**Six-rotor hybrid transport drone**

**Who needs it**
- Contractors who supply sites without roads: tools, seed, pump parts, medical stores.
- Battery drones of this class wait too long for charging. These crews carry petrol, so the drone makes its own electricity from it.

**Load and flight**
- Payload 30 kg at sea level in 15 °C air.
- Cargo frames bolt on underneath with four M6 screws on a 256 × 200 mm pattern. Cargo is up to 230 mm high.
- At least 30 minutes in the air with full payload.
- Peak thrust at least 1.7 times the take-off weight.
- If the engine stops, at least 90 seconds of powered flight to land.
- Electric supply 10 kW, at no more than 58 V.

**Size and mass**
- Take-off mass at most 90 kg.
- At most 3.4 m across in flight.
- Packed for a van: at most 1.3 × 1.3 m on the floor and 0.95 m high, standing on its own legs.
- One person packs and unpacks it without tools.

**Use**
- Outdoors, in drizzle and dust, from 0 to 35 °C.
- Takes a touchdown at 0.5 m/s, fully loaded, without lasting damage.
- Filled in the field through a funnel with a 40 mm spout.
- The crew can stop engine and rotors by a switch on the aircraft and by radio. Neither way may depend on software.

**Business**
- 100 aircraft a year.
- Build cost at most 20,000 euros, with little money tied up in tools for pieces used once per aircraft.
- Processes and suppliers are open.

The designer's answer:

## What 30 kg asks of the rotors

I budget 39.5 kg for the empty aircraft. With 30 kg of cargo and 4 kg of fuel, I size at 75 kg.

- **Hover.** Each rotor lifts 75 × 9.81 / 6 = 123 N. A 990 mm disc has 0.77 m², so the ideal power is 0.99 kW. At 70% rotor efficiency that is 1.41 kW, or 8.5 kW for six. At 87% electrical efficiency the bus gives 9.7 kW, 168 A at 58 V.
- **Peak.** The motor gives 11 N m at 3,600 rpm, which is 4.15 kW. By the same formula this lifts about 250 N, or 1,500 N for six: twice the weight.
- **Arm.** 250 N at 1,015 mm from the centre is the structural load case.

Six motors on a 1,015 mm radius also stand 1,015 mm apart. That leaves 25 mm between discs and sweeps 3,020 mm.

## Packing three metres into a van

| Choice | Alternative | Why it loses |
|---|---|---|
| Arms fold down | Fold up | The outer arm is 633 mm long; the aircraft would stand over 1.3 m high |
| | Fold sideways | The next hinge, 456 mm away, stops an arm at about 110°; the aircraft is then still some 1.28 m across, which leaves almost nothing of the 1.3 m |
| Blades fold inboard | Rigid propeller | A folded motor hangs 125 mm above the floor; a 495 mm blade cannot point down, and sideways it meets its neighbour |
| Threaded sleeve as lock | Latch on one side | It pulls on one edge only; the sleeve draws the faces shut all round |
| Aluminium arm tubes | Carbon tubes | They save about 1.4 kg over 5.2 m of tube, but cost more; the price aim decides |

The fold pins lie 456 mm from the centre and 684 mm above the floor. A hanging arm ends 684 − 633 = 51 mm above the floor. Over the propeller caps the folded aircraft is about 1,170 mm across.

## An arm that opens

The tube is 40 × 2 mm, 6061-T6. Where it leaves the hub's block, 177 mm out, the moment is 250 × 0.838 = 210 N m. With a section modulus of 2,160 mm³ that is 97 MPa. A 30 × 2 tube would have only 40% of the stiffness.

The pin lies 11 mm below the tube's axis, so lift presses the upper faces together. At the fold the moment is 250 × 0.559 = 140 N m. Over some 31 mm between pin and contact, the pull is 4.5 kN. If the 6 mm pin takes it all, in double shear, it sees 80 MPa.

The M50 × 2 sleeve frees the joint in five turns, then slides back; its whole travel is 46 mm. Fork, tongue and sleeve are 7075-T6. An unlocked arm that is dropped hits its stop hard: I estimate 31 kN, and 31,000 / 84 mm² gives about 370 MPa in the tongue's eye.

## Motor and blades

The motor drives the propeller directly. Hover at 2,500 rpm needs 1,410 / 262 = 5.4 N m at 75 kg, but 6.2 at the 83 kg I expect, for the rotor beside the full tank. A 20 mm stator stack is rated for only 5.5, so the stack is 25 mm: 5.5 × 25 / 20 = 6.9 N m. Two 6001 bearings carry the shaft. The lower is fixed and takes the lift; the upper slides on a wave washer.

At 3,600 rpm a blade pulls at its pivot with an estimated 4.7 kN. Filled plastic alone is a poor bearing for that, so an aluminium eye is moulded into the root. The outer blade stands 7 mm above the root, so the pull counteracts bending by lift.

## Engine, reserve and cooling

A bought 12 kW opposed twin hangs under the hub on four captive rubber mounts. The generator sits on its crankshaft, without a belt, and also starts the engine. It gives about 190 A.

Two 7-cell, 8 Ah packs in series back up the bus. They hold 2 × 25.9 × 8 = 414 Wh; 80% of that hovers for two minutes at 75 kg. At peak the bus gives 550 A, of which the packs supply 360 A for seconds.

Each radiator hangs under a side arm. The nearer one starts 522 mm from the centre, just inside the rotor disc's edge at 520 mm, so that downwash can cool both without a fan. The stream narrows below the disc, though, so that inner end gets less air, and I haven't yet shown that the two shed enough heat. The price is hoses that must bend at two folds.

## Hub, legs and cargo

Two laser-cut plates, 50 mm apart, hold six root blocks and carry the arms' moments. The formed shell and cover shed rain from above and carry only light fittings. The lower plate still lets in spray and dust from below: its two 44 mm holes and six 6 mm drift holes need plugs, and its cable grommets must be sealed round their leads.

Under the engine come deck, battery tray and cargo. Four 8 mm stays tie the deck to the hub. The lowest screw heads under the tray are 261 mm above the floor.

The landing loops are 20 × 3 mm tube, welded to 20 × 2 mm braces and then aged as one. A bent loop comes off with two bolts at the hub, once deck and any tank bolts are undone.

## Pieces at 100 aircraft a year

| Pieces | Material | Process and what it asks |
|---|---|---|
| Hub plates, deck, battery tray, cradle | 6061-T6 | Laser; flat outlines |
| Hub shell, cover | ABS | Vacuum forming; 3° draft on the walls, one cheap tool each |
| Root blocks, motor mounts | 6061-T6 | Extruded, sawn, bored; constant section |
| Fork, tongue, sleeve | 7075-T6 | Turned, then milled |
| Hinge pin | 420 stainless | Turned, hardened, ground |
| Clamp rings, straps, radiator hangers | 6061-T6 | Profiled from flat bar |
| Motor base; bell | 6061-T6; 7075-T6 | Turned; bearing and flux-ring seats run true |
| Blades | PPA-GF30 | Injection moulded round 7075 inserts, in oil-heated moulds; 600 of each hand repay two moulds |
| Fan covers, controller saddles | PA6-GF30 | Moulded, 600 a year |
| Controller housings | 6061-T6 | Milled, with fins |
| Loops, braces | 6061-T6 | Bent soft, welded, aged |
| Tank; neck and cap | HDPE | Rotational moulding; turned |
| Generator housing; rotor hub | 6061-T6; C45 | Turned |
| Silencers | 304 | Sawn tube and laser-cut discs, welded |

Engine, stators, magnets, bearings, packs, autopilot, radio, radiator cores and pump are bought. The boards for motor control, lamps and low-voltage supply are our own.

## Leads through the fold, and the stop

Two power leads and a signal cable run inside each arm and pass the hinge through a 26 × 16 mm window above the pin. Loose turns in the tubes give the length that folding takes. Each arm has a 100 A fuse; its peak is 550 / 6 = 92 A.

The switch and the radio's relay lie in parallel on one stop line. Either one shuts down the gate drivers and cuts the ignition, without software.

## Assembly and service

Root blocks go onto the lower plate, then shell, bus, tubes and upper plate. Loops, power unit, deck, packs and tank follow. The arms are built outward; each motor slides in last and mates its plug. Radiators, hoses, avionics and cover come next, propellers at the end. Six screws hold the cover; the satellite receiver, whose disc overhangs its edge, comes off first by one more.

## Check against the brief

- **30 kg payload:** missed on the generator's current with a full tank. At 83 kg hover takes 168 × (83 / 75)^1.5 = 196 A, and the generator gives 190. The packs must add the rest until 1.7 kg of fuel is burnt, after some 19 minutes; that costs them about 0.9 of their 8 Ah. Either some 2 kg must come off the aircraft, or engine and generator must give more. The motors stay within their rating: the full tank, 289 mm off centre, adds about 4% at the rotor on its side, which needs 5.4 × 83 / 75 × 1.04 = 6.2 N m of its 6.9. The tenth in hand is there because rotor efficiency and take-off mass are still guesses; hover torque and current are to be measured. In hot or high air the payload is less.
- **Cargo:** met when standing; M6 pattern 256 × 200 mm, 261 mm of height for the 230 asked, and 238 under the tank's seam. How far the legs spring at touchdown must still be worked out against the 31 and 8 mm left.
- **30 minutes:** to be tested. The tank holds about 5.5 litres, or 4.1 kg. At an assumed 5.4 kg an hour that is 45 minutes.
- **Thrust 1.7:** 2.0 calculated at 75 kg, 1.8 at 83 kg; to be tested.
- **90 seconds without engine:** about 120 calculated at 75 kg, 105 at 83 kg, and little more than 90 once the packs have helped the generator; to be tested.
- **10 kW:** met by rating only; 11 kW generator on a 12 kW engine. Whether they can hold it depends on the cooling, which is open (see Weather).
- **58 V:** met with the charger's setting. The rectifier stops at 58 V, but 14 cells filled to 4.2 V on a separate charger would give 58.8 V, so that charger is set to stop at 58 V too, or 4.14 V a cell.
- **90 kg:** to be weighed. The pieces come to about 46.3 kg by rough densities, and leads and coolant add some 2.5. So I expect 49 kg empty rather than 39.5, and 83 kg at take-off.
- **Size:** met without the outer switch's boom; 3.02 m in flight, about 1.17 m folded, 0.85 m high. With the boom, open and folded size are still to be checked.
- **Packing without tools:** missed while a slipping arm can crush fingers and one person can't load the aircraft; the rest is to be tested. Sleeves and blades are moved by hand, but only friction holds the folded blades, nothing latches a hanging arm, and two folds must bend coolant hoses. The fold has no damper: an arm must be lowered by hand. One that slips can crush fingers, so each fold needs a damper, worked out from the arm's weight. It must bridge the sliding sleeve from outside, and its room beside the radiators and their hoses is still to be checked. At 49 kg the aircraft is also too heavy for one person to lift into the van, so a ramp or hoist must be chosen.
- **Touchdown:** to be tested; at 75 kg I estimate 155 MPa at the weld at 0.5 m/s and bending above 0.75 m/s. At 83 kg that is at most 155 × 83 / 75 = 172 MPa, and bending above some 0.68 m/s.
- **Weather:** missed while the hub's floor is open to spray and dust; the rest is to be tested. Warm, humid blades of PA6-GF30 are estimated to flutter from 3,800 rpm, only 200 above peak speed. So the blades are PPA-GF30, which stays stiff when warm and damp. I count on no more than PA6-GF30's stiffness in ordinary air; with that the estimate is 4,600 rpm, to be proved by spinning warm, damp blades. Cooling at 35 °C is open too: the heat of engine, generator and rectifier must be set against what both radiators shed in hover, then proved at full power. If they fall short, they need larger cores or a fan.
- **Funnel:** to be tested. The 44 mm neck takes the spout. Led straight to its radiator, a coolant hose would cross about 65 mm above the neck, so it runs past the neck's side. The nearer of the two hoses there lies 77 mm from the neck's axis, which leaves 77 − 6 = 71 mm for a funnel's rim. The arm tube still runs 675 − 470 = 205 mm above the neck, so pouring through a low funnel is to be tried.
- **Stop:** missed for the switch while the rotors turn: it sits on the hub, inside the ring of discs, where nobody can safely reach it. The radio must then serve; its relay is to be tested. A second switch on the same line must stand outside the discs, midway between two arms, on a hand-folded boom. At 1.7 m from the centre, half the width allowed, it is there 965 − 495 = 470 mm from either disc; beyond the end of an arm it would be only 190 mm. The boom's hinge, its stiffness in the downwash and its lead are still to be worked out. The stop line itself needs no software. A broken stop lead stops no rotor in flight, but it also disables that stop, so test it before flight.
- **Cost:** not costed; a priced parts list must be held against the 20,000 euros before release. Aluminium tubes, formed covers, and turned or printed single pieces serve it.

You won't find the outer switch and the fold dampers in the model that follows. It can't be released before both are settled, a ramp or hoist is chosen, the hub's floor is sealed, the generator carries the hover, the cooling is proved, and warm, damp blades have been spun.

design.py (build123d, millimetres) builds the pieces and their assembly, and ends with product, the parts list, where each made piece names the folder of its shop programs. Its other words: bodies: what moves as one, the first standing still; joins: how the copies of a body hold; joints: a tree, each at 0 in the pose drawn; stops: copies that meet at the end of a range; loops: pins that close a linkage; cables: drawn only; order: each copy with the way it comes from, and how far; show: about six seconds of the product at work; carries: the load of its use; yearly: how many are made in a year; spec: the ratings, loads, sizes and flows of such a product; drives: what moves each axis; tools: tool points with their payload; balances: it walks, flies, swims or balances. Part 1 of 5:

FILE: design.py
"""Hybrid heavy transport hexacopter: six folding arms round a hub, with a water-cooled engine generator beneath it."""
import math
from functools import cache

from build123d import *


# ---------------------------------------------------------------- layout
ARM_Z, MOTOR_R, FOLD_R = 695, 1015, 456
ARMS = [30 + 60 * k for k in range(6)]
FLATS = [60 * k for k in range(6)]
TURNING = [1, -1, 1, -1, 1, -1]  # 1: anticlockwise from above
PITCH = {3: 0.5, 4: 0.7, 5: 0.8, 6: 1}
CLEAR = {3: 3.4, 4: 4.5, 5: 5.5, 6: 6.6}
MILL_R, DRAFT = 3.3, math.tan(math.radians(0.6))  # inside corners of milled outlines; slope of moulded walls
UP, DOWN = (Align.CENTER, Align.CENTER, Align.MIN), (Align.CENTER, Align.CENTER, Align.MAX)


def polar(r, angle):
    return (r * math.cos(math.radians(angle)), r * math.sin(math.radians(angle)))


def turned(point, angle):
    c, s = polar(1, angle)
    return (point[0] * c - point[1] * s, point[0] * s + point[1] * c, *point[2:])


def facing_out(r, angle, z):
    """A place on a round wall, its z pointing outward."""
    return Plane(origin=(*polar(r, angle), z), z_dir=(*polar(1, angle), 0)).location


def corners(x, y):
    return [(i * x, j * y) for i in (-1, 1) for j in (-1, 1)]


# ---------------------------------------------------------------- hub; heights from the arms' axes
HUB_FLAT, SOCKET_R, SOCKET_HALF = 173, 187, 47
PLATE_Z, LOWER_T, UPPER_T = 25, 3.04, 2.28
HUB_FLOOR, HUB_DECK = -PLATE_Z - LOWER_T, PLATE_Z + UPPER_T
SHELL_TOP, SHELL_WALL, SHELL_DRAFT, SHELL_ARM_HOLE = 34, 2.1, 3, 42
SHELL_BOTTOM = HUB_FLOOR - SHELL_WALL
SHELL_OPENING = (152, 176, 36)  # centre to a flat, centre to a socket's face, half a socket
TAB_R, TAB_HALF = 158, 18
TAB_SCREWS = [turned((TAB_R, t), a) for a in FLATS for t in (-TAB_HALF, TAB_HALF)]
STAYS, STAY_D, STAY_THREAD, KEY_HOLE = corners(110, 120), 8, 12, 7
COVER_FOOT, COVER_WALL, CROWN_Z, CROWN_SPHERE, CROWN_EDGE = 36, 2.1, 84, 2500, 4.5
STANDOFF_L, STANDOFF_D = 14, 4.2
STANDOFF_TOP = PLATE_Z + STANDOFF_L
COVER_LEDGE = STANDOFF_TOP + COVER_WALL
COVER_SCREWS = [polar(175, a) for a in ARMS]
DOME_FOOT = [polar(166, a) for a in (180, 167, 153, 122, 90, 58, 28, 14, 0)]
CROWN = [(-141, 0), (-122, 66), (-76, 110), (-33, 117), (15, 116), (70, 106), (120, 83), (132, 43), (136, 0)]
DOME_SCOOP = 0.62  # how hollow the two cheeks are
GASKET_T, DAMPER_T, WALL_SEAL_T = 3, 6, 1
BLOCK_FROM, BLOCK_TO, BLOCK_R, BLOCK_RIB, BLOCK_RIB_Y, BLOCK_THREAD = 84, 177, 23, 12, 17.5, 9
BLOCK_LUG, BLOCK_LUG_HALF, BLOCK_CLAMPS = 34.5, 10, [(x, 28.5) for x in (126, 152)]
BLOCK_TAPS = [(x, s * BLOCK_RIB_Y) for x in (91, 171) for s in (-1, 1)]
BLOCK_PIN_X, DRIFT_D = 99, 6  # the pin that clocks an arm, and the holes in the plates for its drift
DRIFT_HOLES = [polar(BLOCK_PIN_X, a) for a in ARMS]
BLOCK_SCREWS, CLAMP_SCREWS = ([turned(p, a) for a in ARMS for p in places] for places in (BLOCK_TAPS, BLOCK_CLAMPS))
BUS_R, BUS_T, BUS_POSTS = 38, 2.28, [polar(20, a) for a in (0, 120, 240)]
BUS_LOW, BUS_HIGH, BUS_SCREW_L = 18, 9, 20  # the insulating posts under the plates, the ceramic spacers between them, and the insulating screws through both
BUS_FEED, BUS_TAPS, TAP_FUSE = (-58, 12), [(-41, 5.5), (-48, 5.5)], (6.5, 20)  # a tap, with its fuse holder, for each half of the converter board
PLUG_PITCH, PLUG_PIN, PLUG_BODY, PLUG_L, FUSE_L = BUS_HIGH + BUS_T, 4.3, (10, 21, 3), 30, 14  # an XT90 plug, and the fuse behind its plus pole
LUG_T, LUG_HALF_W, LUG_REACH, LUG_BARREL = 2, 6.5, 13, (10, 18)  # tube lugs for 25 mm2
FEED_HOLE, FEED_D, LOOM_HOLE, LOOM_D = (BUS_FEED[0], 0), 50, (58, 0), 24
TAP_HOLE, TAP_HOLE_D = (-43, 0), 20  # its grommet passes the XT30 plugs of the tap leads
TRAY_SIZE, TRAY_T, TRAY_POSTS = (224, 170), 1.52, [polar(88, a) for a in (60, 120, 240, 300)]
TRAY_TOP = STANDOFF_TOP + TRAY_T
RADIO_AT, GOVERNOR_AT, CONVERTER_AT, IGNITION_AT, UNIT_SCREW = (0, 60), (0, -60), (-80, 0), (98, 0), 22
SPLITTER_AT, SPLITTER, ARM_SOCKETS = (92, 0), (30, 64, 14), (25, 15, 5, -5, -15, -25)  # on top of the tray, its sockets upward, one for each arm
TRAY_LOOM, TRAY_LOOM_SIZE = (57, 0), (26, 70)
CONVERTER_SIZE, CONVERTER_R, CONVERTER_HOLES, BOARD_T, BOARD_LIFT = (56, 104), 3, corners(23.5, 47.5), 1.6, 8
CONVERTER_SOCKETS, INLET_Y, INLET_PITCH = [(22, 22), (8, 47)], 8, 5  # 5 V, in line with the two XT30 inlets; 12 V at one end and the engine's 58 V at the other
ANTENNAS, SMA_D = [(a, t, 0) for a in (60, 300) for t in (-11, 11)], 6.35
CAMERA_Z, CAMERA_OUT, CAMERA_D, CAMERA_L, CAMERA_SCREW = 12, 36, 46, 68, 16
CAMERA_BACK = CAMERA_OUT - CAMERA_D / 2 + 2
SWITCH_AT, ON_SEAL = (0, 0, 0), 0.8 * WALL_SEAL_T  # what passes through the wall bears on a squeezed rubber seal
BRACKET_T, MAST_R, MAST_H, MAST_SIDE, BOTTLE_R, BOTTLE_SIDE, BOTTLE_SCREW = 4.76, 200, 172, 240, 236, 120, 20
MAST_LEAD = (MAST_SIDE, -12, -16)

# ---------------------------------------------------------------- arm; x runs outward
TUBE_D, TUBE_WALL = 40, 2
TUBE_R = TUBE_D / 2
SOCKET_BORE, EXTRUDED_BORE, LEAD_IN = 40.15, 38, 0.5  # a socket takes the stock tube's tolerance, and its clamp closes on it
FAIRING_FROM, FAIRING_L, FAIRING_W, FAIRING_H, FAIRING_LIP, FAIRING_WALL = SOCKET_R - 4, 88, 58, 46, 1.5, 1.4
FORK_L, TONGUE_L, SOCKET_DEPTH = 84, 87, 40
ROOT_FROM, ROOT_TO = BLOCK_FROM + 3, FOLD_R - FORK_L + SOCKET_DEPTH
OUTER_FROM, OUTER_TO = FOLD_R + TONGUE_L - SOCKET_DEPTH, MOTOR_R + 35
RING_L, RING_D, RING_BORE, RING_LUG, RING_SCREW_Z, LUG_HALF, RING_SLIT = 18, 48.5, 44, 33, -28.5, 9, 3.2
RINGS = (-FORK_L + RING_L / 2, TONGUE_L - RING_L / 2)
CROSS_PIN_D, CROSS_PIN_L, SLIT_W, SLIT_L = 4, 45, 2.4, 42
# The sleeve is a union nut: it screws onto the fork, and its flange draws the tongue's collar after it until the two faces are shut.
LOCK_D, LOCK_PITCH, LOCK_FROM, LOCK_TO = 50, 2, -33, -21  # M50 x 2: five turns free it
BODY_D, COLLAR_D, COLLAR_L, FACE_T = RING_BORE, 47.5, 18, 17
PIN_Z, PIN_D, EAR_R, EAR_IN, EAR_OUT, TONGUE_HALF, TONGUE_SLOT = -11, 6, 6, 7.1, 14.5, 7, 5  # as wide as the sleeve allows: 370 MPa in the eyes if an arm is dropped
FORK_RELIEF, TONGUE_RELIEF, RELIEF_Z, RELIEF_R, STOP_TO = 9, 6.5, -4, 2.5, 14.5  # folded, a flat under the tongue lies on the floor of the fork's relief
WAY_Z, WAY_SIZE, WAY_EDGE = 5.5, (26, 16, 5), 2  # the window for the leads and their plugs, its edge rounded
KEY_HALF, KEY_L, KEY_Z = 4, 4, 19  # the groove for the lug stays clear of the window and its rounded edge
SLEEVE_D, SLEEVE_BACK, SLEEVE_NOSE, BAND_D, BAND_FROM, FLUTE_D, FLUTE_DEPTH, FLUTE_L = 56, -31, 23, 59, 12, 9.525, 0.9, 36
FLUTES = [polar((SLEEVE_D + FLUTE_D) / 2 - FLUTE_DEPTH, 22.5 * k) for k in range(16)]
SLEEVE_BORE, FLANGE_BORE, RUN_OUT_D, RUN_OUT_TO = 47.8, 44.3, 50.3, -14
SEAL_X, SEAL_BORE, SEAL_CORD, SEAL_GROOVE = 20.7, 41, 2, 2.65  # the O-ring that keeps the sleeve from creeping
SLEEVE_TRAVEL = TONGUE_L - RING_L - SLEEVE_NOSE


def socket(way, length):
    """The tube socket of a hinge half as (r, x), from the axis round the socket's mouth to the body."""
    r, bore = SOCKET_BORE / 2, TUBE_R - TUBE_WALL
    mouth = [(0, FACE_T), (bore, FACE_T), (bore, length - SOCKET_DEPTH), (r, length - SOCKET_DEPTH), (r, length - LEAD_IN), (r + LEAD_IN, length), (BODY_D / 2 - LEAD_IN, length), (BODY_D / 2, length - LEAD_IN)]
    return [(r, way * x) for r, x in mouth]


FORK_PROFILE = [*socket(-1, FORK_L), (BODY_D / 2, LOCK_FROM), (LOCK_D / 2 - 1.2, LOCK_FROM), (LOCK_D / 2, LOCK_FROM + 1.2), (LOCK_D / 2, LOCK_TO), (COLLAR_D / 2, LOCK_TO), (COLLAR_D / 2, EAR_R), (0, EAR_R)]
TONGUE_PROFILE = [*socket(1, TONGUE_L), (BODY_D / 2, COLLAR_L), (COLLAR_D / 2, COLLAR_L), (COLLAR_D / 2, -EAR_R), (0, -EAR_R)]
SLEEVE_PROFILE = [(LOCK_D / 2 + 0.5, SLEEVE_BACK), (LOCK_D / 2, SLEEVE_BACK + 0.5), (LOCK_D / 2, LOCK_TO), (RUN_OUT_D / 2, LOCK_TO), (RUN_OUT_D / 2, RUN_OUT_TO), (SLEEVE_BORE / 2, RUN_OUT_TO), (SLEEVE_BORE / 2, COLLAR_L),
                  (FLANGE_BORE / 2 + 0.3, COLLAR_L), (FLANGE_BORE / 2, COLLAR_L + 0.6), (FLANGE_BORE / 2, SLEEVE_NOSE), (BAND_D / 2 - 3, SLEEVE_NOSE), (BAND_D / 2, SLEEVE_NOSE - 3), (BAND_D / 2, BAND_FROM + 1.5), (SLEEVE_D / 2, BAND_FROM),
                  (SLEEVE_D / 2, SLEEVE_BACK + 0.5), (SLEEVE_D / 2 - 0.5, SLEEVE_BACK)]
CLIP_GROOVE_D, CLIP_T, PIN_HALF, PIN_PLAY = 4, 0.7, 17, 0.04
CLIP_Y = EAR_OUT + 0.1

# ---------------------------------------------------------------- motor pod; from the rotor axis on the tube's axis
MOUNT_FROM, MOUNT_TO, MOUNT_R, SHELF_FROM, SHELF_TO = -48, 50, 23.5, -70, 28
SHELF_Z, SHELF_T, SHELF_HALF, WEB_HALF = 25, 4, 33, 13
MOUNT_LUG, MOUNT_LUG_TO, MOUNT_SCREW_Z, MOUNT_SCREWS = 31, 26, -26.5, (-38, -11, 16)
WINDOWS, WINDOW_SIZE = (-23, 1, 25), (11, 20, 3.2)
MOUNT_PIN_X = -39  # the pin that sets the rotor upright
MOUNT_BORE = [(SOCKET_BORE / 2 + LEAD_IN, SHELF_FROM), (SOCKET_BORE / 2 + LEAD_IN, MOUNT_FROM), (SOCKET_BORE / 2, MOUNT_FROM + LEAD_IN), (SOCKET_BORE / 2, OUTER_TO - MOTOR_R)]
MOTOR_SCREWS = corners(18, 28)
MOTOR_D, BASE_FOOT, BASE_TOP, BASE_FLOOR, BASE_BOSS = 106, 40, 43, 32, 20
BEARING_D, BEARING_W, SHAFT_D, BEARING_ZS = 28, 8, 12, (31, 62)  # two 6001 bearings
SEAT_R, SLIDE_R = 13.99, 14.005  # the lower is fixed in an N7 seat; the upper slides in an H7 seat, on a wave washer
WAVE_BORE, WAVE_D, WAVE_T, WAVE_ROOM, WAVE_PRESS = 21.5, 27.5, 0.3, 1.5, 0.2
WAVE_Z = BEARING_ZS[1] - WAVE_ROOM
STATOR_D, STATOR_H, STATOR_Z, STATOR_BORE = 96, 25, 45, 36
END_TURNS, BELL_GAP = 2.5, 2  # the windings over the stack, and the room between them and the bell
BASE_PROFILE = [(BEARING_D / 2 + 0.5, SHELF_Z), (BASE_FOOT, SHELF_Z), (MOTOR_D / 2, 37), (MOTOR_D / 2, BASE_TOP), (BASE_BOSS, BASE_TOP), (BASE_BOSS, STATOR_Z), (STATOR_BORE / 2 - 0.02, STATOR_Z),
                (STATOR_BORE / 2 - 0.02, 70), (STATOR_BORE / 2 - 0.5, 70.5), (BEARING_D / 2 + 0.5, 70.5), (SLIDE_R, 70), (SLIDE_R, WAVE_Z), (11, WAVE_Z),
                (11, BEARING_ZS[0] + BEARING_W), (SEAT_R, BEARING_ZS[0] + BEARING_W), (SEAT_R, SHELF_Z + 0.5)]
BASE_WELLS = [(50.5, 38), (45, BASE_FLOOR)]  # radius and floor of the two steps round the bearing tube
BASE_VENTS, BASE_VENT_D, PHASE_Z, PHASE_D, PHASE_DEPTH = [polar(37, a) for a in (78, 102, 258, 282)], 5, 35.5, 12, 11
FLUX_Z, FLUX_BORE, BELL_Z, BELL_T, BELL_HUB, PROP_Z, PILOT_D = 44, 102, STATOR_Z + STATOR_H + END_TURNS + BELL_GAP, 2.1, 42, 84.5, 15
BELL_TOP = BELL_Z + BELL_T
FLUX_PROFILE = [(FLUX_BORE / 2, FLUX_Z), (MOTOR_D / 2, FLUX_Z), (MOTOR_D / 2, BELL_Z), (FLUX_BORE / 2 + 0.3, BELL_Z), (FLUX_BORE / 2, BELL_Z - 0.3)]
BELL_PROFILE = [(SHAFT_D / 2, BELL_Z), (49, BELL_Z), (49, 70.5), (FLUX_BORE / 2 - 0.4, 70.5), (FLUX_BORE / 2 - 0.02, 70.9), (FLUX_BORE / 2 - 0.02, BELL_Z), (MOTOR_D / 2, BELL_Z), (MOTOR_D / 2, BELL_TOP),
                (BELL_HUB / 2, BELL_TOP), (BELL_HUB / 2, PROP_Z - 0.5), (BELL_HUB / 2 - 0.5, PROP_Z), (SHAFT_D / 2 + 0.3, PROP_Z), (SHAFT_D / 2, PROP_Z - 0.3)]
BELL_VENTS, BELL_VENT_D = [polar(35, a + 30) for a in FLATS], 20
SHAFT_FOOT, SHAFT_THREAD, JOURNAL_D, BELL_SEAT_D = BEARING_ZS[0] + 0.3, 12, 12.005, 12.04  # k5 in the bearings, a press in the bell
SHAFT_PROFILE = [(0, SHAFT_FOOT), (SHAFT_D / 2 - 0.5, SHAFT_FOOT), (JOURNAL_D / 2, SHAFT_FOOT + 0.5), (JOURNAL_D / 2, BELL_Z - 1), (BELL_SEAT_D / 2, BELL_Z), (BELL_SEAT_D / 2, PROP_Z),
                 (PILOT_D / 2 - 0.02, PROP_Z), (PILOT_D / 2 - 0.02, PROP_Z + 2.5), (PILOT_D / 2 - 0.5, PROP_Z + 3), (0, PROP_Z + 3)]
SPACER_D, SPACER_BORE, RETAINER_T = 16, 12.1, 2
SPACER_L, COLLAR_RING_L = BEARING_ZS[1] - BEARING_ZS[0] - BEARING_W, BELL_Z - BEARING_ZS[1] - BEARING_W
FAN_D, FAN_RIM, FAN_T, FAN_RIBS, FAN_VANE, FAN_HOLE, FAN_SCREWS = 108, 80.5, 1.6, 18, (15, 1.1), 2.4, [polar(27, a) for a in (0, 120, 240)]
PROP_SCREWS = [polar(15.5, 45 + 90 * k) for k in range(4)]  # four M4 on the 31 mm propeller circle
PIVOT_R, PIVOT_D, BOSS_D, BOSS_H, WASHER_T, YOKE_T, TOP_T = 36, 10, 30, 13, 1, 6, 5
YOKE_TOP = PROP_Z + YOKE_T
BLADE_Z = YOKE_TOP + WASHER_T + BOSS_H / 2
DRAG_BORE, DRAG_CORD, DRAG_GROOVE, DRAG_GROOVE_W, BLADE_FLOAT = 19, 3, 1.9, 4, 0.5  # the O-ring that presses the upper washer onto the blade and takes up the stack's tolerances
TOP_Z = YOKE_TOP + 2 * WASHER_T + BOSS_H + BLADE_FLOAT
YOKE_BLOCK, TOP_SCREWS, TOP_THREAD, TOP_RECESS, WAIST_HALF, PILOT_DEPTH = (34, 12), [(0, -8), (0, 8)], 10, (6.5, 3), 10, 3.5
PIVOT_HEAD_D, PIVOT_HEAD_T, PIVOT_THREAD, CAP_D, CAP_T, CAP_BOSS_D, CAP_BOSS_H = 15, 2, 12, 18, 3.5, 25, 1.5
CAP_Z = TOP_Z + TOP_T + CAP_BOSS_H
PIVOT_PROFILE = [(0, PROP_Z), (PIVOT_HEAD_D / 2, PROP_Z), (PIVOT_HEAD_D / 2, PROP_Z + PIVOT_HEAD_T), (PIVOT_D / 2 + 0.02, PROP_Z + PIVOT_HEAD_T), (PIVOT_D / 2 + 0.02, YOKE_TOP - 0.5), (PIVOT_D / 2 - 0.02, YOKE_TOP),
                 (PIVOT_D / 2 - 0.02, CAP_Z - 0.5), (PIVOT_D / 2 - 0.5, CAP_Z), (0, CAP_Z)]
CAP_PROFILE = [(CLEAR[5] / 2, 0), (CAP_D / 2, 0), (CAP_D / 2, CAP_T - 1.5), (CAP_D / 2 - 1.5, CAP_T), (5.6, CAP_T), (CLEAR[5] / 2, CAP_T - 2.85)]
# Blade stations from the pivot: x, leading edge, chord, thickness, pitch angle, rise. Propeller 990 mm, 39 inches.
# The outer blade stands higher than its root, so that its pull of 4.7 kN relieves the lift: about 29 MPa at 3600 rpm, 15 in hover.
# It is thick enough in twist not to flutter below 4600 rpm at E 6 GPa, G 1.4, which PPA-GF30 keeps when warm and damp; PA6-GF30 would fall to E 4.5, G 1.0 and 3800 rpm.
BLADE_ROWS = [(0, 13, 26, 12, 0, 0), (12, 13, 26, 12, 0, 0), (24, 13.5, 27, 10.6, 1, 0), (45, 17, 37, 6.5, 5, 0), (75, 24, 58, 6.4, 21, 4), (105, 27, 67, 6.4, 20, 6), (155, 27, 65, 6.4, 17, 7), (230, 24, 57, 6.4, 13, 7),
              (315, 20, 47, 5.6, 10, 7), (390, 16, 37, 4, 9, 7), (436, 12, 30, 2.4, 8, 7), (459, 5, 19, 1.4, 8, 7)]
AEROFOIL = [(0, 0), (0.03, 0.58), (0.12, 0.93), (0.3, 1), (0.55, 0.9), (0.8, 0.5), (1, 0)]  # share of the chord, share of the thickness
INSERT_T, INSERT_EYE_R, INSERT_TIP_R, INSERT_L, INSERT_SLANT = 3.04, 11.5, 7, 39, 4  # the metal eye in the root, which bears on the pivot and keeps the moulded walls even
INSERT_KEY_D, INSERT_KEYS = 4, [polar(along, INSERT_SLANT) for along in (20, 30)]
INSERT_PIN_D, INSERT_PINS = 2.5, [polar(8.5, 60 + 120 * k) for k in range(3)]  # where the mould's pins hold the eye, under the washers
BLADE_LAND, BLADE_BORE, BLADE_TRAVEL, GATE_FLAT = 0.3, 10.2, 218, 0.3
BLADE_SWINGS = [(-10, -6), (-7, -4), (-4, -1), (-2, 1), (-1, 3), (-1, 3)]
ESC_FROM, ESC_TO, ESC_HALF, ESC_Z, ESC_CEILING, ESC_SHOULDER, ESC_TOP, ESC_CHAMFER = -186, -54, 27, 27, 47.5, 50, 56.5, 1.5
ESC_MID, ESC_L = (ESC_FROM + ESC_TO) / 2, ESC_TO - ESC_FROM
ESC_POCKET, ESC_PAD_HALF, ESC_THREAD, BOARD_THREAD = (126, 48, 4), 20, 9, 5
FIN_FROM, FIN_TO, FIN_FLOOR, FIN_GAP, FIN_PITCH, FIN_GAPS = -160, -68, 51.5, 3.2, 5.2, 7
STRAP_X, SHELF_SCREW_X, EAR_Y, ESC_EAR_L, ESC_EAR_H = -179, -62, 28, 13, 11
ESC_EARS = [(x, s * EAR_Y) for x in (STRAP_X, SHELF_SCREW_X) for s in (-1, 1)]
ESC_BOARD, ESC_BOARD_R, ESC_HOLES, PAD_T = (123, 47), 3.5, corners(57, 15), 0.5
LAND_FROM, LAND_Z, PAD_PLAY = (53.5, 11.5), ESC_CEILING - 0.8 * PAD_T, 0.5  # the board is screwed to a land in each corner, which leaves its pad squeezed by a fifth
PIN_PROUD, PIN_ROOM_W, PIN_ROOM_DEPTH, PAD_HOLE = 1, 10, 2.5, 8  # the room in housing and pad for the power pins and their solder
ESC_REBATE, ESC_REBATE_DEPTH, ESC_GASKET_T = (129, 51, 5.5), 1, 1.5  # the housing's rim stops on the saddle with the gasket squeezed by a third
WIRE_X, WIRE_D, SIGNAL_D, LAMP_LEAD_D, LEAD_PITCH = -160, 25, 3.5, 2.5, 3.6
PAD_Z, END_WALL = LAND_Z - BOARD_T, (ESC_L - ESC_POCKET[0]) / 2
SIGNAL_X, LAMP_LEAD_X, PHASE_X, PHASE_PITCH = WIRE_X - 8, WIRE_X + 8, -86, 11.2  # where the plugs meet the controller board
PHASE_PLUG, PHASE_SOCKET_L, PHASE_NOTCH, PHASE_SQUEEZE, PHASE_GROMMET_L = (30, 9, 3), 9, (36, 16), 0.4, 7  # the plug stands out from the motor, and slides through its seal into the socket
PLUG_HOLES = [*[(WIRE_X - ESC_MID, s * PLUG_PITCH / 2) for s in (-1, 1)], *[(PHASE_X - ESC_MID, s * PHASE_PITCH) for s in (-1, 0, 1)]]
STRAP_W, STRAP_T, STRAP_EAR_Z, STRAP_EAR_T, STRAP_HALF, SADDLE_Z = 10, 3, 10, 4, 32, 15
LAMP_D, LAMP_FROM, LAMP_TO, LAMP_WALL, LAMP_SCREW_X, LAMP_SCREW_D, LAMP_RIBS = 47, 51.5, 74, 2.4, 43, 3.2, 12
LAMP_BOARD_X, LAMP_BOARD_D, LAMP_HOLES, LAMP_PILOT_D = 56, 37, [(0, -13), (0, 13)], 2.3

# ---------------------------------------------------------------- radiators; x along the arm from the inner end
RADIATOR, RADIATOR_Z, RADIATOR_T, RADIATOR_WINDOW = (300, 96, 27), -47, 1.21, (258, 72)
RADIATOR_TAB, RADIATOR_SEAM = (30, 6), 0.5  # the tabs in the window's long sides, and the gap in each closed corner
RADIATOR_HOLES_X, RADIATOR_HOLE_Y, BARB_Y, BARB_Z, BARB_D = (20, 65, 235, 280), 41.5, 28, -15, 9
RADIATORS = [(4, 522, (65, 280)), (1, 582, (20, 235))]  # arm, inner end, the holes that the hangers use
HANGER_FOOT, HANGER_EAR, HANGER_HALF = 4, 7, 46

# ---------------------------------------------------------------- landing gear, deck and tank; heights from the floor
LEG_D, LEG_BEND, BRACE_BEND = 20, 80, 60
LEG_WALL, BRACE_WALL = 3, 2  # welded soft and aged as one: 155 MPa at the weld in a 0.5 m/s touchdown at 75 kg, elastic to 0.75 m/s
LEG_X, LEG_END_Y, LEG_KNEE_Y, LEG_Z, SKID_X, SKID_Y = 138, 41, 159, 652, 359, 358
BAR, BAR_SCREWS, BAR_THREAD, LEG_BOLT_Y = (26, 176, 30), (-24, 0, 24), 15, 64
BAR_TOP = ARM_Z + HUB_FLOOR
LOOP_PATH = [(LEG_X, -LEG_END_Y, LEG_Z), (LEG_X, -LEG_KNEE_Y, LEG_Z), (SKID_X, -SKID_Y, LEG_D / 2), (-SKID_X, -SKID_Y, LEG_D / 2), (-LEG_X, -LEG_KNEE_Y, LEG_Z), (-LEG_X, -LEG_END_Y, LEG_Z)]
BRACE_Z, BRACE_Y, BRACE_KNEE, COPE_D = 342, 222, 200, 20.24
LEG_WAY = (Vector(LOOP_PATH[2]) - Vector(LOOP_PATH[1])).normalized()
BRACE_JOINT = Vector(LOOP_PATH[1]) + LEG_WAY * ((BRACE_Z - LEG_Z) / LEG_WAY.Z)
BRACE_END = BRACE_JOINT - (BRACE_JOINT - Vector(BRACE_KNEE, -BRACE_Y, BRACE_Z)).normalized() * 4
BRACE_PATH = [tuple(BRACE_END), (BRACE_KNEE, -BRACE_Y, BRACE_Z), (-BRACE_KNEE, -BRACE_Y, BRACE_Z), (-BRACE_END.X, BRACE_END.Y, BRACE_Z)]
SADDLE_T, DECK, DECK_T, DECK_BOLT_X = 3, (296, 464), 2.28, 118
BUSH_D, BUSH_HOLE, BUSH_FLANGE = 9, 9.2, (14, 1.5)  # the bushes that take the bolts' squeeze through the braces
DECK_TOP = BRACE_Z - LEG_D / 2 - SADDLE_T
POSTS, POST_D, POST_L, POST_THREAD = corners(109, 100), 14, 60, 16
PACK_TRAY, PACK_TRAY_TOP = (300, 260), DECK_TOP - DECK_T - POST_L
PAYLOAD_POINTS, CLINCH_M6 = corners(128, 100), 8.7
PACK, PACK_GAP, BELT_Y, BELT_W, BELT_T = (75, 200, 48), 6, 55, 25, 1.5  # foam in the gap lets the cells swell
PACK_X, PACK_MAT_T = (PACK[0] + PACK_GAP) / 2, 3  # a foam mat keeps the cells off the tray
DISCONNECT_AT, DISCONNECT, DECK_LOOM_D = (-50, -145), (70, 44, 30), 30
BUTTON_AT, BUTTON_D, BUTTON_L = (-125, -175), 12, 20  # the power button
DECK_EYES = [(136, -36), (136, 36)]
TANK, TANK_WALL, TANK_CORNER, TANK_EDGE, TANK_X = (302, 108, 206), 3, 22, 14, -14
SEAM_W, SEAM_H = 1.6, 0.6  # the bead that the mould's parting leaves round the tank
TANK_Y = -(BRACE_Y + LEG_D / 2 + SADDLE_T + TANK[1] / 2)
TUNNEL_X, TUNNEL_MOUTH, TUNNEL_WAIST, TUNNEL_EDGE = 74, 45, 30, 6
TANK_BOLTS_X = [TANK_X + s * TUNNEL_X for s in (-1, 1)]
NECK_D, NECK_PITCH, NECK_H, NECK_BORE, NECK_HOLE, PICKUP_AT, PICKUP_D = 56, 3, 25, 44, 50, (-104, 26), 16  # neck thread M56 x 3
NECK_FLANGE_D, NECK_FLANGE_T, NECK_RELIEF_D, NECK_RELIEF_TO = 64, 2, 52, 7
NECK_PROFILE = [(NECK_BORE / 2, NECK_H), (NECK_D / 2 - 1, NECK_H), (NECK_D / 2, NECK_H - 1), (NECK_D / 2, NECK_RELIEF_TO), (NECK_RELIEF_D / 2, NECK_RELIEF_TO), (NECK_RELIEF_D / 2, NECK_FLANGE_T),
                (NECK_FLANGE_D / 2, NECK_FLANGE_T), (NECK_FLANGE_D / 2, 0), (NECK_HOLE / 2 - 0.05, 0), (NECK_HOLE / 2 - 0.05, -TANK_WALL), (NECK_BORE / 2, -TANK_WALL)]
FILLER_D, FILLER_H, FILLER_ROOF, SEAL_SHEET, FILLER_SEAL = 68, 27, 3, 2, 1.6
VENT_D, VENT_RECESS = 5, (10.5, 1.5)
FILLER_PROFILE = [(VENT_RECESS[0] / 2, FILLER_H), (FILLER_D / 2 - 3, FILLER_H), (FILLER_D / 2, FILLER_H - 3), (FILLER_D / 2, 0), (NECK_D / 2 + 1, 0), (NECK_D / 2, 1), (NECK_D / 2, FILLER_H - FILLER_ROOF),
                  (VENT_D / 2, FILLER_H - FILLER_ROOF), (VENT_D / 2, FILLER_H - VENT_RECESS[1]), (VENT_RECESS[0] / 2, FILLER_H - VENT_RECESS[1])]

# ---------------------------------------------------------------- engine generator; heights from the engine's middle
ENGINE_Z, CYLINDER_Z, BORE, THROW, ROD_L = 548, 8, 50, 20, 68  # 157 cc opposed twin
WRIST_Y = math.sqrt(ROD_L ** 2 - THROW ** 2)
CASE_Y, HEAD_Y, HEAD_TOP, JACKET_D, ELBOW_X, ELBOW_Y = 50, 107, 134, 96, -42, 123.5
CROSS_X, CROSS_Y = 49, 98  # the jackets' second connections, on the exhaust side
SENSOR_AT, SENSOR_STUD, SENSOR_L = (-36, -10, 125), 6, 14  # each head has a blind M4 pocket in its water boss; the far head, last in the circuit, takes the temperature sensor
ISOLATORS, ISOLATOR_H, CRADLE_T, CRADLE_SCREWS = [polar(110, a) for a in (60, 120, 240, 300)], 25, 4.76, corners(26, 26)
CUSHION_D, CUSHION_H, SNUBBER_T, MOUNT_HOLE, MOUNT_SLEEVE = 25, 12, 2, 15, 10  # the engine hangs on cushions that lie on top of the lower plate
CRADLE_Z = BAR_TOP - ISOLATOR_H - CRADLE_T - ENGINE_Z
FLANGE_Z, SPIGOT_D, CARRIER_T, GENERATOR_SCREWS = -64, 60, 3.04, [polar(36.5, 45 + 90 * k) for k in range(4)]  # a key reaches them through the stator's bore
GENERATOR_D, GENERATOR_BORE, GENERATOR_L, GENERATOR_ROOF = 149, 136, 73, 6
GENERATOR_Z = FLANGE_Z - CARRIER_T
CORE_TOP, CORE_L, HUB_D, SHRINK = -21, 40, 72, 0.09  # from the housing's top; the housing is warmed to take the stator
CRANK_D, TAPER_L, HUB_KEY, HUB_KEY_TO = 20, 26, 5, 11.8  # the hub sits on a 1 : 10 taper; the key only times it
SEAT_D = CRANK_D - TAPER_L / 10
HOUSING_PROFILE = [(SPIGOT_D / 2 + 0.5, 0), (GENERATOR_D / 2 - 1, 0), (GENERATOR_D / 2, -1), (GENERATOR_D / 2, -GENERATOR_L), (GENERATOR_BORE / 2 + 0.5, -GENERATOR_L), (GENERATOR_BORE / 2, 0.5 - GENERATOR_L),
                   (GENERATOR_BORE / 2, CORE_TOP), (66, CORE_TOP), (66, -GENERATOR_ROOF), (SPIGOT_D / 2, -GENERATOR_ROOF), (SPIGOT_D / 2, -0.5)]
HOUSING_VENTS, HOUSING_VENT_Z, HOUSING_VENT_D = tuple(22.5 * k for k in range(-2, 8)), -13.5, 12
COOLER_D, COOLER_TOP, COOLER_L, COOLER_PORTS = 156, -21, 46, (235, 90)  # the water jacket round the stator, its inlet and its outlet
COOLER_PLAY, SEAL_GLAND = 0.3, 1.6  # the stator's shrink fit takes 0.08 of the play
COOLER_R = (GENERATOR_D + COOLER_PLAY) / 2
CHANNEL_Z, CHANNEL_W, CHANNEL_D, COOLER_SEALS = -41, 26, 146, (-24.5, -57.5)
UNDERCUT, UNDERCUT_HALF, UNDERCUT_RAMP = 0.8, 7, 3  # in the bore, so that the lower O-ring passes clear of the ports' edges
UNDERCUT_PROFILE = [(COOLER_R, CHANNEL_Z + UNDERCUT_HALF + UNDERCUT_RAMP), (COOLER_R + UNDERCUT, CHANNEL_Z + UNDERCUT_HALF), (COOLER_R + UNDERCUT, CHANNEL_Z - UNDERCUT_HALF), (COOLER_R, CHANNEL_Z - UNDERCUT_HALF - UNDERCUT_RAMP)]
COOLER_PROFILE = [(COOLER_R + 0.6, COOLER_TOP), (COOLER_D / 2 - 0.5, COOLER_TOP), (COOLER_D / 2, COOLER_TOP - 0.5), (COOLER_D / 2, COOLER_TOP - COOLER_L),
                  (COOLER_R, COOLER_TOP - COOLER_L), *UNDERCUT_PROFILE[::-1], (COOLER_R, COOLER_TOP - 1.6)]
PORT_PAD_R, PORT_PAD, PORT_RUN_OUT, ELBOW_STUD_D, ELBOW_STUD_PITCH, ELBOW_STUD_L, ELBOW_SEAL_T = 83, 20, 26, 10, 1, 8, 1.5  # each port is M10 x 1 in a flat pad, for a bonded seal
COOLER_ELBOWS = [facing_out(PORT_PAD_R, a, CHANNEL_Z) for a in COOLER_PORTS]
STATOR_PINS, STATOR_PIN_L = [facing_out(COOLER_D / 2, a, CORE_TOP - CORE_L - CROSS_PIN_D / 2) for a in (30, 150, 270)], 14  # they hold the jacket, and lie under the stator's stack
RECTIFIER_SIDE, RECTIFIER_R, PUMP_AT = 205, 95, (22, -98)
SHIELD_SCREWS, SHIELD_VENTS, SHIELD_VENT_D, SHIELD_THREAD, TAIL_Z = [polar(71.25, a) for a in FLATS], [polar(43, a) for a in ARMS if a != 210], 25, 10, -5
PHASE_HOLES, GLAND_D, GLAND_PITCH, GLAND_L = [polar(54, RECTIFIER_SIDE + a) for a in (-28, 0, 28)], 16, 1.5, 25  # an M16 gland grips each phase lead
SHIELD_FOOT, SHIELD_TOP, TAIL_TOP = -8, 2, TAIL_Z + BEARING_W
SHIELD_PROFILE = [(11.5, SHIELD_FOOT), (GENERATOR_D / 2 - 0.3, SHIELD_FOOT), (GENERATOR_D / 2, SHIELD_FOOT + 0.3), (GENERATOR_D / 2, 0), (GENERATOR_BORE / 2 - 0.03, 0), (GENERATOR_BORE / 2 - 0.03, SHIELD_TOP - 0.5),
                  (GENERATOR_BORE / 2 - 0.5, SHIELD_TOP), (19, SHIELD_TOP), (19, TAIL_TOP + 0.5), (BEARING_D / 2 + 0.5, TAIL_TOP + 0.5), (SEAT_R, TAIL_TOP), (SEAT_R, TAIL_Z), (11.5, TAIL_Z)]  # N7 seat for a 6001 bearing
BLOWER_EYE, BLOWER_H, BLOWER_SLOT, BLOWER_ANGLES = 56, 10, (6.35, 8), range(0, 180, 30)  # the hub's slotted rim blows air over the windings
AIR_HOLES, AIR_HOLE_D = [polar(21, a) for a in ARMS], 12
ROTOR_HUB_PROFILE = [(CRANK_D / 2, 0), (BLOWER_EYE / 2, 0), (BLOWER_EYE / 2, BLOWER_H), (HUB_D / 2 - 0.5, BLOWER_H), (HUB_D / 2 - 0.02, BLOWER_H - 0.5), (HUB_D / 2 - 0.02, -CORE_L), (30, -CORE_L), (30, -TAPER_L),
                     (SEAT_D / 2, -TAPER_L)]
BRANCH_BARB_D, BRANCH_D, SMALL_ELBOW = 6, 9, (11.5, 20)  # the small branch of the water circuit, and where an elbow's barb ends, out from its seal and down
REED_X, REED_HALF, THROAT_D, BUTTERFLY_X, CARB_X, FILTER_X, FILTER_END = -80, 25, 46, -112, -146, -158, -226
SERVO_Y, SERVO_T, LEVER_R, LEVER_ANGLE, LEVER_Z, LINK_T, THROTTLE_RANGE = 48, 3.04, 16, -37.5, 39, 1.52, 75
SERVO_SCREWS, REED_SCREWS, FUEL_BARB = [(BUTTERFLY_X + 10 + x, SERVO_Y + y) for x, y in corners(24.5, 5)], [(-72, 12), (-56, 17)], (BUTTERFLY_X - 8, -12)  # a standard servo's holes, 49 x 10
PORT_X, PORT_Y, PORT_SCREW, PIPE_D, PIPE_WALL, PIPE_L, PORT_FLANGE_T = 50, 68, 33, 25, 1.5, 28, 3.04
PORT_GASKET_T, WEDGE_T = 1, 1.8
SILENCER_X = PORT_X + PORT_GASKET_T
# Each cylinder has a can of its own, free to grow: the gas goes through a perforated baffle to a tailpipe in the second chamber.
CAN_X, CAN_Y, CAN_D, CAN_WALL, CAN_L, CAN_END_T = SILENCER_X + 35, 44, 56, 1.2, 82, 1.21
CAN_PORTS, TAILPIPE_X, TAILPIPE_Y = [(PORT_Y - CAN_Y, -1), (CAN_Y - PORT_Y, 1)], CAN_X + 20, 2 * CAN_Y - PORT_Y
BAFFLE_HOLES, BAFFLE_HOLE_D = [(0, 0), *[polar(9.5, a) for a in FLATS], *[polar(19, a) for a in range(0, 360, 30)]], 5


# ================================================================ features used throughout
def lathe(profile, axis=Axis.Z):
    """The half section of a round piece, from its (r, along) corners."""
    with BuildSketch(Plane.XZ if axis == Axis.Z else Plane.XY, mode=Mode.PRIVATE) as half:
        points = profile if axis == Axis.Z else [(x, r) for r, x in profile]
        area = sum(a[0] * b[1] - b[0] * a[1] for a, b in zip(points, points[1:] + points[:1]))
        Polygon(*(points if area > 0 else points[::-1]), align=None)
    return half.sketch


def ring_profile(bore, outside, length, edge=0.3):
    return [(bore / 2, 0), (outside / 2 - edge, 0), (outside / 2, edge), (outside / 2, length - edge), (outside / 2 - edge, length), (bore / 2, length)]


def facing(at, way):
    """A place whose z points along way."""
    return Plane(origin=at, z_dir=way).location


def sink(d, depth):
    Cylinder(d / 2, depth, align=DOWN, mode=Mode.SUBTRACT)


def tapped(size, depth):
    """A blind thread, with its core hole two pitches deeper."""
    sink(size, depth)
    sink(size - PITCH[size], depth + 2 * PITCH[size])


def block(x0, x1, y0, y1, z0, z1, mode=Mode.ADD):
    with Locations(((x0 + x1) / 2, (y0 + y1) / 2, (z0 + z1) / 2)):
        Box(abs(x1 - x0), abs(y1 - y0), abs(z1 - z0), mode=mode)


def rod(a, b, d, mode=Mode.ADD):
    way = Vector(b) - Vector(a)
    with Locations(facing(a, way)):
        Cylinder(d / 2, way.length, align=UP, mode=mode)


def holes(places, d):
    with Locations(*places):
        Circle(d / 2, mode=Mode.SUBTRACT)


def on_wall(angle, t, z, depth=0):
    """A place on the drafted wall of the hub shell, z outward and y up; depth goes in from the outer face."""
    r = HUB_FLAT - (SHELL_TOP - z) * math.tan(math.radians(SHELL_DRAFT))
    out, down = polar(1, SHELL_DRAFT)
    return Rot(0, 0, angle) * Plane(origin=(r, t, z), x_dir=(0, 1, 0), z_dir=(out, 0, -down)).location * Pos(0, 0, -depth)


# ================================================================ hub
def star(flat, face, half, outer_r, inner_r):
    """A hexagon with a socket at each corner."""
    root = (flat - half / 2) / math.cos(math.radians(30))
    with BuildSketch(mode=Mode.PRIVATE) as outline:
        Polygon(*[turned(p, a) for a in ARMS for p in ((root, -half), (face, -half), (face, half), (root, half))], align=None)
        fillet([v for v in outline.vertices() if math.hypot(v.X, v.Y) > face], outer_r)
        fillet([v for v in outline.vertices() if abs(math.hypot(v.X, v.Y) - math.hypot(root, half)) < 0.01], inner_r)
    return outline.sketch


def hub_outline(inset):
    return star(HUB_FLAT - inset, SOCKET_R - inset, SOCKET_HALF - inset, max(10 - inset, 3), 2.5 + inset)


def shell_form(wall, top=SHELL_TOP):
    with BuildPart(mode=Mode.PRIVATE) as form:
        lean = (top - SHELL_TOP) * math.tan(math.radians(SHELL_DRAFT))
        extrude(Pos(0, 0, top) * hub_outline(wall - lean), amount=top - SHELL_BOTTOM - wall, dir=(0, 0, -1), taper=SHELL_DRAFT)
        fillet(form.edges().group_by(Axis.Z)[0], 5 - wall)
    return form.part


SHELL_WALL_HOLES = [*[(on_wall(*p), 6.5) for p in ANTENNAS], *[(on_wall(180, t, CAMERA_Z), d) for t, d in ((-CAMERA_SCREW, CLEAR[3]), (0, 6.5), (CAMERA_SCREW, CLEAR[3]))],
                    (on_wall(*SWITCH_AT), 6.2), (on_wall(*MAST_LEAD), 6.5)]
SHELL_FLOOR_HOLES = [*[(p, CLEAR[3]) for p in TAB_SCREWS], *[(p, STAY_D + 0.5) for p in STAYS]]  # the stays pass through, and bear on the lower plate


def make_hub_shell():
    with BuildPart() as shell:
        add(shell_form(0))
        add(shell_form(SHELL_WALL, SHELL_TOP + 5), mode=Mode.SUBTRACT)
        extrude(Pos(0, 0, SHELL_BOTTOM - 1) * star(*SHELL_OPENING, 6.5, 4), amount=SHELL_WALL + 2, mode=Mode.SUBTRACT)
        with Locations(*[facing((*polar(SOCKET_R + 2, a), 0), (*polar(1, a), 0)) for a in ARMS]):
            sink(SHELL_ARM_HOLE, 12)
        for p, d in SHELL_FLOOR_HOLES:
            with Locations((*p, HUB_FLOOR + 1)):
                sink(d, 5)
        for place, d in SHELL_WALL_HOLES:
            with Locations(place * Pos(0, 0, 1)):
                sink(d, 5)
    return shell.part


def dome_edges(rise):
    """The dome's outline at a share of its height: nose, two hollow cheeks and tail, with a crease between them."""
    z = COVER_LEDGE - 0.5 + (CROWN_Z + 1 - COVER_LEDGE) * rise
    points = [Vector(*foot, z) + (Vector(crown) - Vector(foot)) * (rise + DOME_SCOOP * (2 < k < 6) * rise * (1 - rise)) for k, (foot, crown) in enumerate(zip(DOME_FOOT, CROWN))]
    other = [Vector(p.X, -p.Y, p.Z) for p in points]
    return [Edge.make_spline(run) for run in (other[2:0:-1] + points[:3], points[2:7], points[6:] + other[7:5:-1], other[6:1:-1])]


def dome_level(rise, wall):
    """That outline, drawn in by a wall that is measured square to the slope."""
    runs = []
    for edge, above in zip(dome_edges(rise), dome_edges(rise + 0.01)):
        stations = [(edge @ u, (edge % u).cross(Vector(0, 0, 1)), above @ u - edge @ u) for u in (k / 8 for k in range(9))]
        runs.append([(point, inward, wall * math.hypot(1, up.dot(inward) / up.Z)) for point, inward, up in stations])
    creases = [point + (b * depth_a - a * depth_b).cross(Vector(0, 0, 1)) / a.cross(b).Z for (point, a, depth_a), (_, b, depth_b) in ((runs[k - 1][-1], runs[k][0]) for k in range(4))]
    return Wire([Edge.make_spline([creases[k], *[point + inward * depth for point, inward, depth in runs[k][1:-1]], creases[k - 3]]) for k in range(4)])


def cover_form(wall, foot=COVER_FOOT):
    with BuildPart(mode=Mode.PRIVATE) as form:
        loft([Face(dome_level(rise, wall)) for rise in (-wall / 40, 0.25, 0.5, 0.75, 1)])
        with Locations((0, 0, CROWN_Z - wall - CROWN_SPHERE)):
            Sphere(CROWN_SPHERE - 1, rotation=(90, 0, 0), mode=Mode.INTERSECT)
        fillet([e for e in form.edges() if e.bounding_box().min.Z > COVER_LEDGE + 10], CROWN_EDGE - wall)
        with BuildPart(mode=Mode.PRIVATE) as rim:
            lean = (COVER_FOOT - foot) * math.tan(math.radians(SHELL_DRAFT))
            extrude(Pos(0, 0, foot) * hub_outline(wall - lean), amount=COVER_LEDGE - wall - foot, taper=SHELL_DRAFT)
            fillet(rim.edges().group_by(Axis.Z)[-1], 4.5 - wall)
        add(rim.part)
    return form.part

def make_hub_cover():
    with BuildPart() as cover:
        add(cover_form(0))
        add(cover_form(COVER_WALL, COVER_FOOT - 5), mode=Mode.SUBTRACT)
        with Locations(*[(*p, COVER_LEDGE + 1) for p in COVER_SCREWS]):
            sink(CLEAR[3], 5)
    return cover.part


def make_cover_gasket():
    with BuildPart() as gasket:
        with BuildSketch():
            add(hub_outline(0.3))
            add(hub_outline(4.5), mode=Mode.SUBTRACT)
        extrude(amount=GASKET_T)
    return gasket.part


def make_lower_plate():
    with BuildPart() as plate:
        with BuildSketch():
            add(hub_outline(9))
            holes(BLOCK_SCREWS, CLEAR[5])
            holes(TAB_SCREWS, 3)
            holes(STAYS + BUS_POSTS, CLEAR[4])
            holes(ISOLATORS, MOUNT_HOLE)
            holes([(s * LEG_X, y) for s in (-1, 1) for y in BAR_SCREWS], CLEAR[6])
            holes([(IGNITION_AT[0], s * UNIT_SCREW / 2) for s in (-1, 1)], CLEAR[3])
            holes(DRIFT_HOLES, DRIFT_D)
            holes([FEED_HOLE], FEED_D)
            holes([LOOM_HOLE, polar(136, MAST_SIDE)], LOOM_D)
            holes([polar(128, a) for a in (90, 270)], 44)
        extrude(amount=LOWER_T)
    return plate.part


def make_upper_plate():
    with BuildPart() as plate:
        with BuildSketch():
            add(hub_outline(5))
            Circle(76, mode=Mode.SUBTRACT)
            holes(BLOCK_SCREWS, CLEAR[5])
            holes(CLAMP_SCREWS + STAYS, KEY_HOLE)  # a key reaches the screws below
            holes(DRIFT_HOLES, DRIFT_D)
            holes(COVER_SCREWS + TRAY_POSTS, STANDOFF_D)
            holes([polar(119, a) for a in FLATS], 44)
            holes([polar(128, a) for a in ARMS], 26)
        extrude(amount=UPPER_T)
    return plate.part


def block_section():
    """A tube socket with a rib each side that joins the two plates, and a lug for the clamp screws."""
    with BuildSketch(mode=Mode.PRIVATE) as section:
        Circle(BLOCK_R)
        with Locations((-BLOCK_RIB_Y, 0), (BLOCK_RIB_Y, 0)):
            RectangleRounded(BLOCK_RIB, 2 * PLATE_Z, 0.8)
        with Locations((BLOCK_LUG - 7, 0)):
            RectangleRounded(14, 2 * BLOCK_LUG_HALF, 1)
        Circle(EXTRUDED_BORE / 2, mode=Mode.SUBTRACT)
    return section.sketch


BLOCK_BORE = [(SOCKET_BORE / 2 + LEAD_IN, BLOCK_TO), (SOCKET_BORE / 2, BLOCK_TO - LEAD_IN), (SOCKET_BORE / 2, ROOT_FROM)]


def bore_socket(profile, slit=0):
    """A tube's socket along x, from its mouth to its shoulder; slit is its slit's angle from +y."""
    revolve(Rot(slit, 0, 0) * lathe([(0, profile[0][1]), *profile, (0, profile[-1][1])], Axis.X), Axis.X, mode=Mode.SUBTRACT)


def make_root_block():
    with BuildPart() as root:
        extrude(Plane.YZ.offset(BLOCK_FROM) * block_section(), amount=BLOCK_TO - BLOCK_FROM)
        bore_socket(BLOCK_BORE)
        rod((BLOCK_PIN_X, 0, -PLATE_Z), (BLOCK_PIN_X, 0, PLATE_Z), CROSS_PIN_D, Mode.SUBTRACT)
        block(BLOCK_FROM, BLOCK_TO, 0, BLOCK_LUG, -SLIT_W / 2, SLIT_W / 2, Mode.SUBTRACT)
        with Locations(*[facing((*p, s * PLATE_Z), (0, 0, s)) for p in BLOCK_TAPS for s in (-1, 1)]):
            tapped(5, BLOCK_THREAD)
        for p in BLOCK_CLAMPS:
            rod((*p, 0), (*p, BLOCK_LUG_HALF), CLEAR[5], Mode.SUBTRACT)
            rod((*p, 0), (*p, -BLOCK_LUG_HALF), 5, Mode.SUBTRACT)
    return root.part


def make_bus_plate():
    with BuildPart() as plate:
        with BuildSketch():
            Circle(BUS_R)
            with Locations((-46, 8)):
                RectangleRounded(36, 14, 4)
            with Locations(BUS_FEED):
                Circle(8)
            with PolarLocations(BUS_R, 6, 30):
                SlotOverall(14, PLUG_PIN + 0.1, mode=Mode.SUBTRACT)
            holes(BUS_POSTS, CLEAR[4])
            holes([BUS_FEED], CLEAR[6])
            holes(BUS_TAPS, 2.5)
        extrude(amount=BUS_T)
    return plate.part


CONVERTER_POSTS = [(CONVERTER_AT[0] + x, CONVERTER_AT[1] + y) for x, y in CONVERTER_HOLES]
UNIT_SCREWS = [(x + s * UNIT_SCREW, y) for x, y in (RADIO_AT, GOVERNOR_AT) for s in (-1, 1)]


def make_avionics_tray():
    with BuildPart() as tray:
        with BuildSketch():
            RectangleRounded(*TRAY_SIZE, 30)
            holes(TRAY_POSTS + UNIT_SCREWS, CLEAR[3])
            holes(CONVERTER_POSTS, STANDOFF_D)
            with Locations(TRAY_LOOM):
                RectangleRounded(*TRAY_LOOM_SIZE, 10, mode=Mode.SUBTRACT)
            holes([TAP_HOLE], TAP_HOLE_D)
        extrude(amount=TRAY_T)
    return tray.part


def make_autopilot_damper():
    with BuildPart() as pad:
        with BuildSketch():
            RectangleRounded(60, 40, 4)
        extrude(amount=DAMPER_T)
    return pad.part


def board(outline, places, hole):
    with BuildPart(mode=Mode.PRIVATE) as laminate:
        with BuildSketch():
            add(outline)
            holes(places, hole)
        extrude(amount=BOARD_T)
    return laminate.part


def make_converter_board():
    return board(RectangleRounded(*CONVERTER_SIZE, CONVERTER_R), CONVERTER_HOLES, 3.2)


def make_controller_board():
    with BuildPart() as laminate:
        with BuildSketch():
            RectangleRounded(*ESC_BOARD, ESC_BOARD_R)
            holes(ESC_HOLES, 3.2)
            holes(PLUG_HOLES, PLUG_PIN + 0.1)
        extrude(amount=BOARD_T)
    return laminate.part


def make_lamp_board():
    return board(Circle(LAMP_BOARD_D / 2), LAMP_HOLES, 2.7)


def camera_seat(thick):
    with BuildPart(mode=Mode.PRIVATE) as seat:
        with BuildSketch():
            RectangleRounded(CAMERA_L - 12, 30, 3)
            holes([(-CAMERA_SCREW, 0), (CAMERA_SCREW, 0)], CLEAR[3])
            Circle(3.5, mode=Mode.SUBTRACT)
        extrude(amount=thick)
    return seat.part


def make_camera_bracket():
    return camera_seat(CAMERA_BACK - ON_SEAL)


def make_camera_gasket():
    return camera_seat(WALL_SEAL_T)


TONGUE_HOLES, BOTTLE_HOLES = [(TAB_R, s * TAB_HALF) for s in (-1, 1)], [(BOTTLE_R, s * BOTTLE_SCREW) for s in (-1, 1)]


def tongue_outline(reach, end_d):
    """A tongue that stands out from under one flat of the hub."""
    with BuildSketch(mode=Mode.PRIVATE) as outline:
        with Locations((TAB_R, 0)):
            SlotCenterToCenter(2 * TAB_HALF, 12, rotation=90)
        with Locations(((TAB_R + reach) / 2, 0)):
            Rectangle(reach - TAB_R, 24)
        with Locations((reach, 0)):
            Circle(end_d / 2)
        holes(TONGUE_HOLES, CLEAR[3])
    return outline.sketch


def make_mast_bracket():
    with BuildPart() as bracket:
        with BuildSketch():
            add(tongue_outline(MAST_R, 28))
            holes([(MAST_R, 0)], CLEAR[4])
        extrude(amount=BRACKET_T)
    return bracket.part


def make_bottle_bracket():
    with BuildPart() as bracket:
        with BuildSketch():
            add(tongue_outline(BOTTLE_R, 50))
            holes([(BOTTLE_R, 0)], 25)
            holes(BOTTLE_HOLES, CLEAR[3])
        extrude(amount=BRACKET_T)
    return bracket.part


# ================================================================ arm
def make_root_tube():
    with BuildPart() as tube:
        with BuildSketch(Plane.YZ.offset(ROOT_FROM)):
            Circle(TUBE_R)
            Circle(TUBE_R - TUBE_WALL, mode=Mode.SUBTRACT)
        extrude(amount=ROOT_TO - ROOT_FROM)
        rod((FOLD_R + RINGS[0], -TUBE_D, 0), (FOLD_R + RINGS[0], TUBE_D, 0), CROSS_PIN_D, Mode.SUBTRACT)
        rod((BLOCK_PIN_X, 0, -TUBE_D), (BLOCK_PIN_X, 0, TUBE_D), CROSS_PIN_D, Mode.SUBTRACT)
    return tube.part


def make_outer_tube():
    with BuildPart() as tube:
        with BuildSketch(Plane.YZ.offset(OUTER_FROM)):
            Circle(TUBE_R)
            Circle(TUBE_R - TUBE_WALL, mode=Mode.SUBTRACT)
        extrude(amount=OUTER_TO - OUTER_FROM)
        for x in (FOLD_R + RINGS[1], MOTOR_R + MOUNT_PIN_X):
            rod((x, -TUBE_D, 0), (x, TUBE_D, 0), CROSS_PIN_D, Mode.SUBTRACT)
        rod((MOTOR_R + WIRE_X, 0, 0), (MOTOR_R + WIRE_X, 0, TUBE_D), WIRE_D, Mode.SUBTRACT)
    return tube.part


def fairing_section(share, wall):
    """Four arcs, nearly straight at the hub, that close into a circle at the tube."""
    flare, r = (1 - share) ** 2.2, TUBE_R + FAIRING_LIP + (1 - share) * FAIRING_L * DRAFT
    mix = lambda square, share_of_r: (r - wall) * share_of_r * (1 - flare) + (square - wall) * flare
    y, z = mix(FAIRING_W / 2 - 0.5, math.sqrt(0.5)), mix(FAIRING_H / 2 - 0.5, math.sqrt(0.5))
    side, top, x = mix(FAIRING_W / 2, 1), mix(FAIRING_H / 2, 1), FAIRING_FROM + share * FAIRING_L
    ring = [(y, z), (0, top), (-y, z), (-side, 0), (-y, -z), (0, -top), (y, -z), (side, 0), (y, z)]
    return Face(Wire([Edge.make_three_point_arc(*[(x, *p) for p in ring[k:k + 3]]) for k in (0, 2, 4, 6)]))


def fairing_form(wall):
    with BuildPart(mode=Mode.PRIVATE) as form:
        loft([fairing_section(k / 5, wall) for k in range(6)])
    return form.part


FAIRING_SEAT = Plane(origin=(SOCKET_R + 0.4, 0, SHELL_TOP), z_dir=(polar(1, SHELL_DRAFT)[0], 0, -polar(1, SHELL_DRAFT)[1]))


def make_root_fairing():
    with BuildPart() as fairing:
        add(fairing_form(0))
        add(fairing_form(FAIRING_WALL), mode=Mode.SUBTRACT)
        split(bisect_by=FAIRING_SEAT)
    return fairing.part
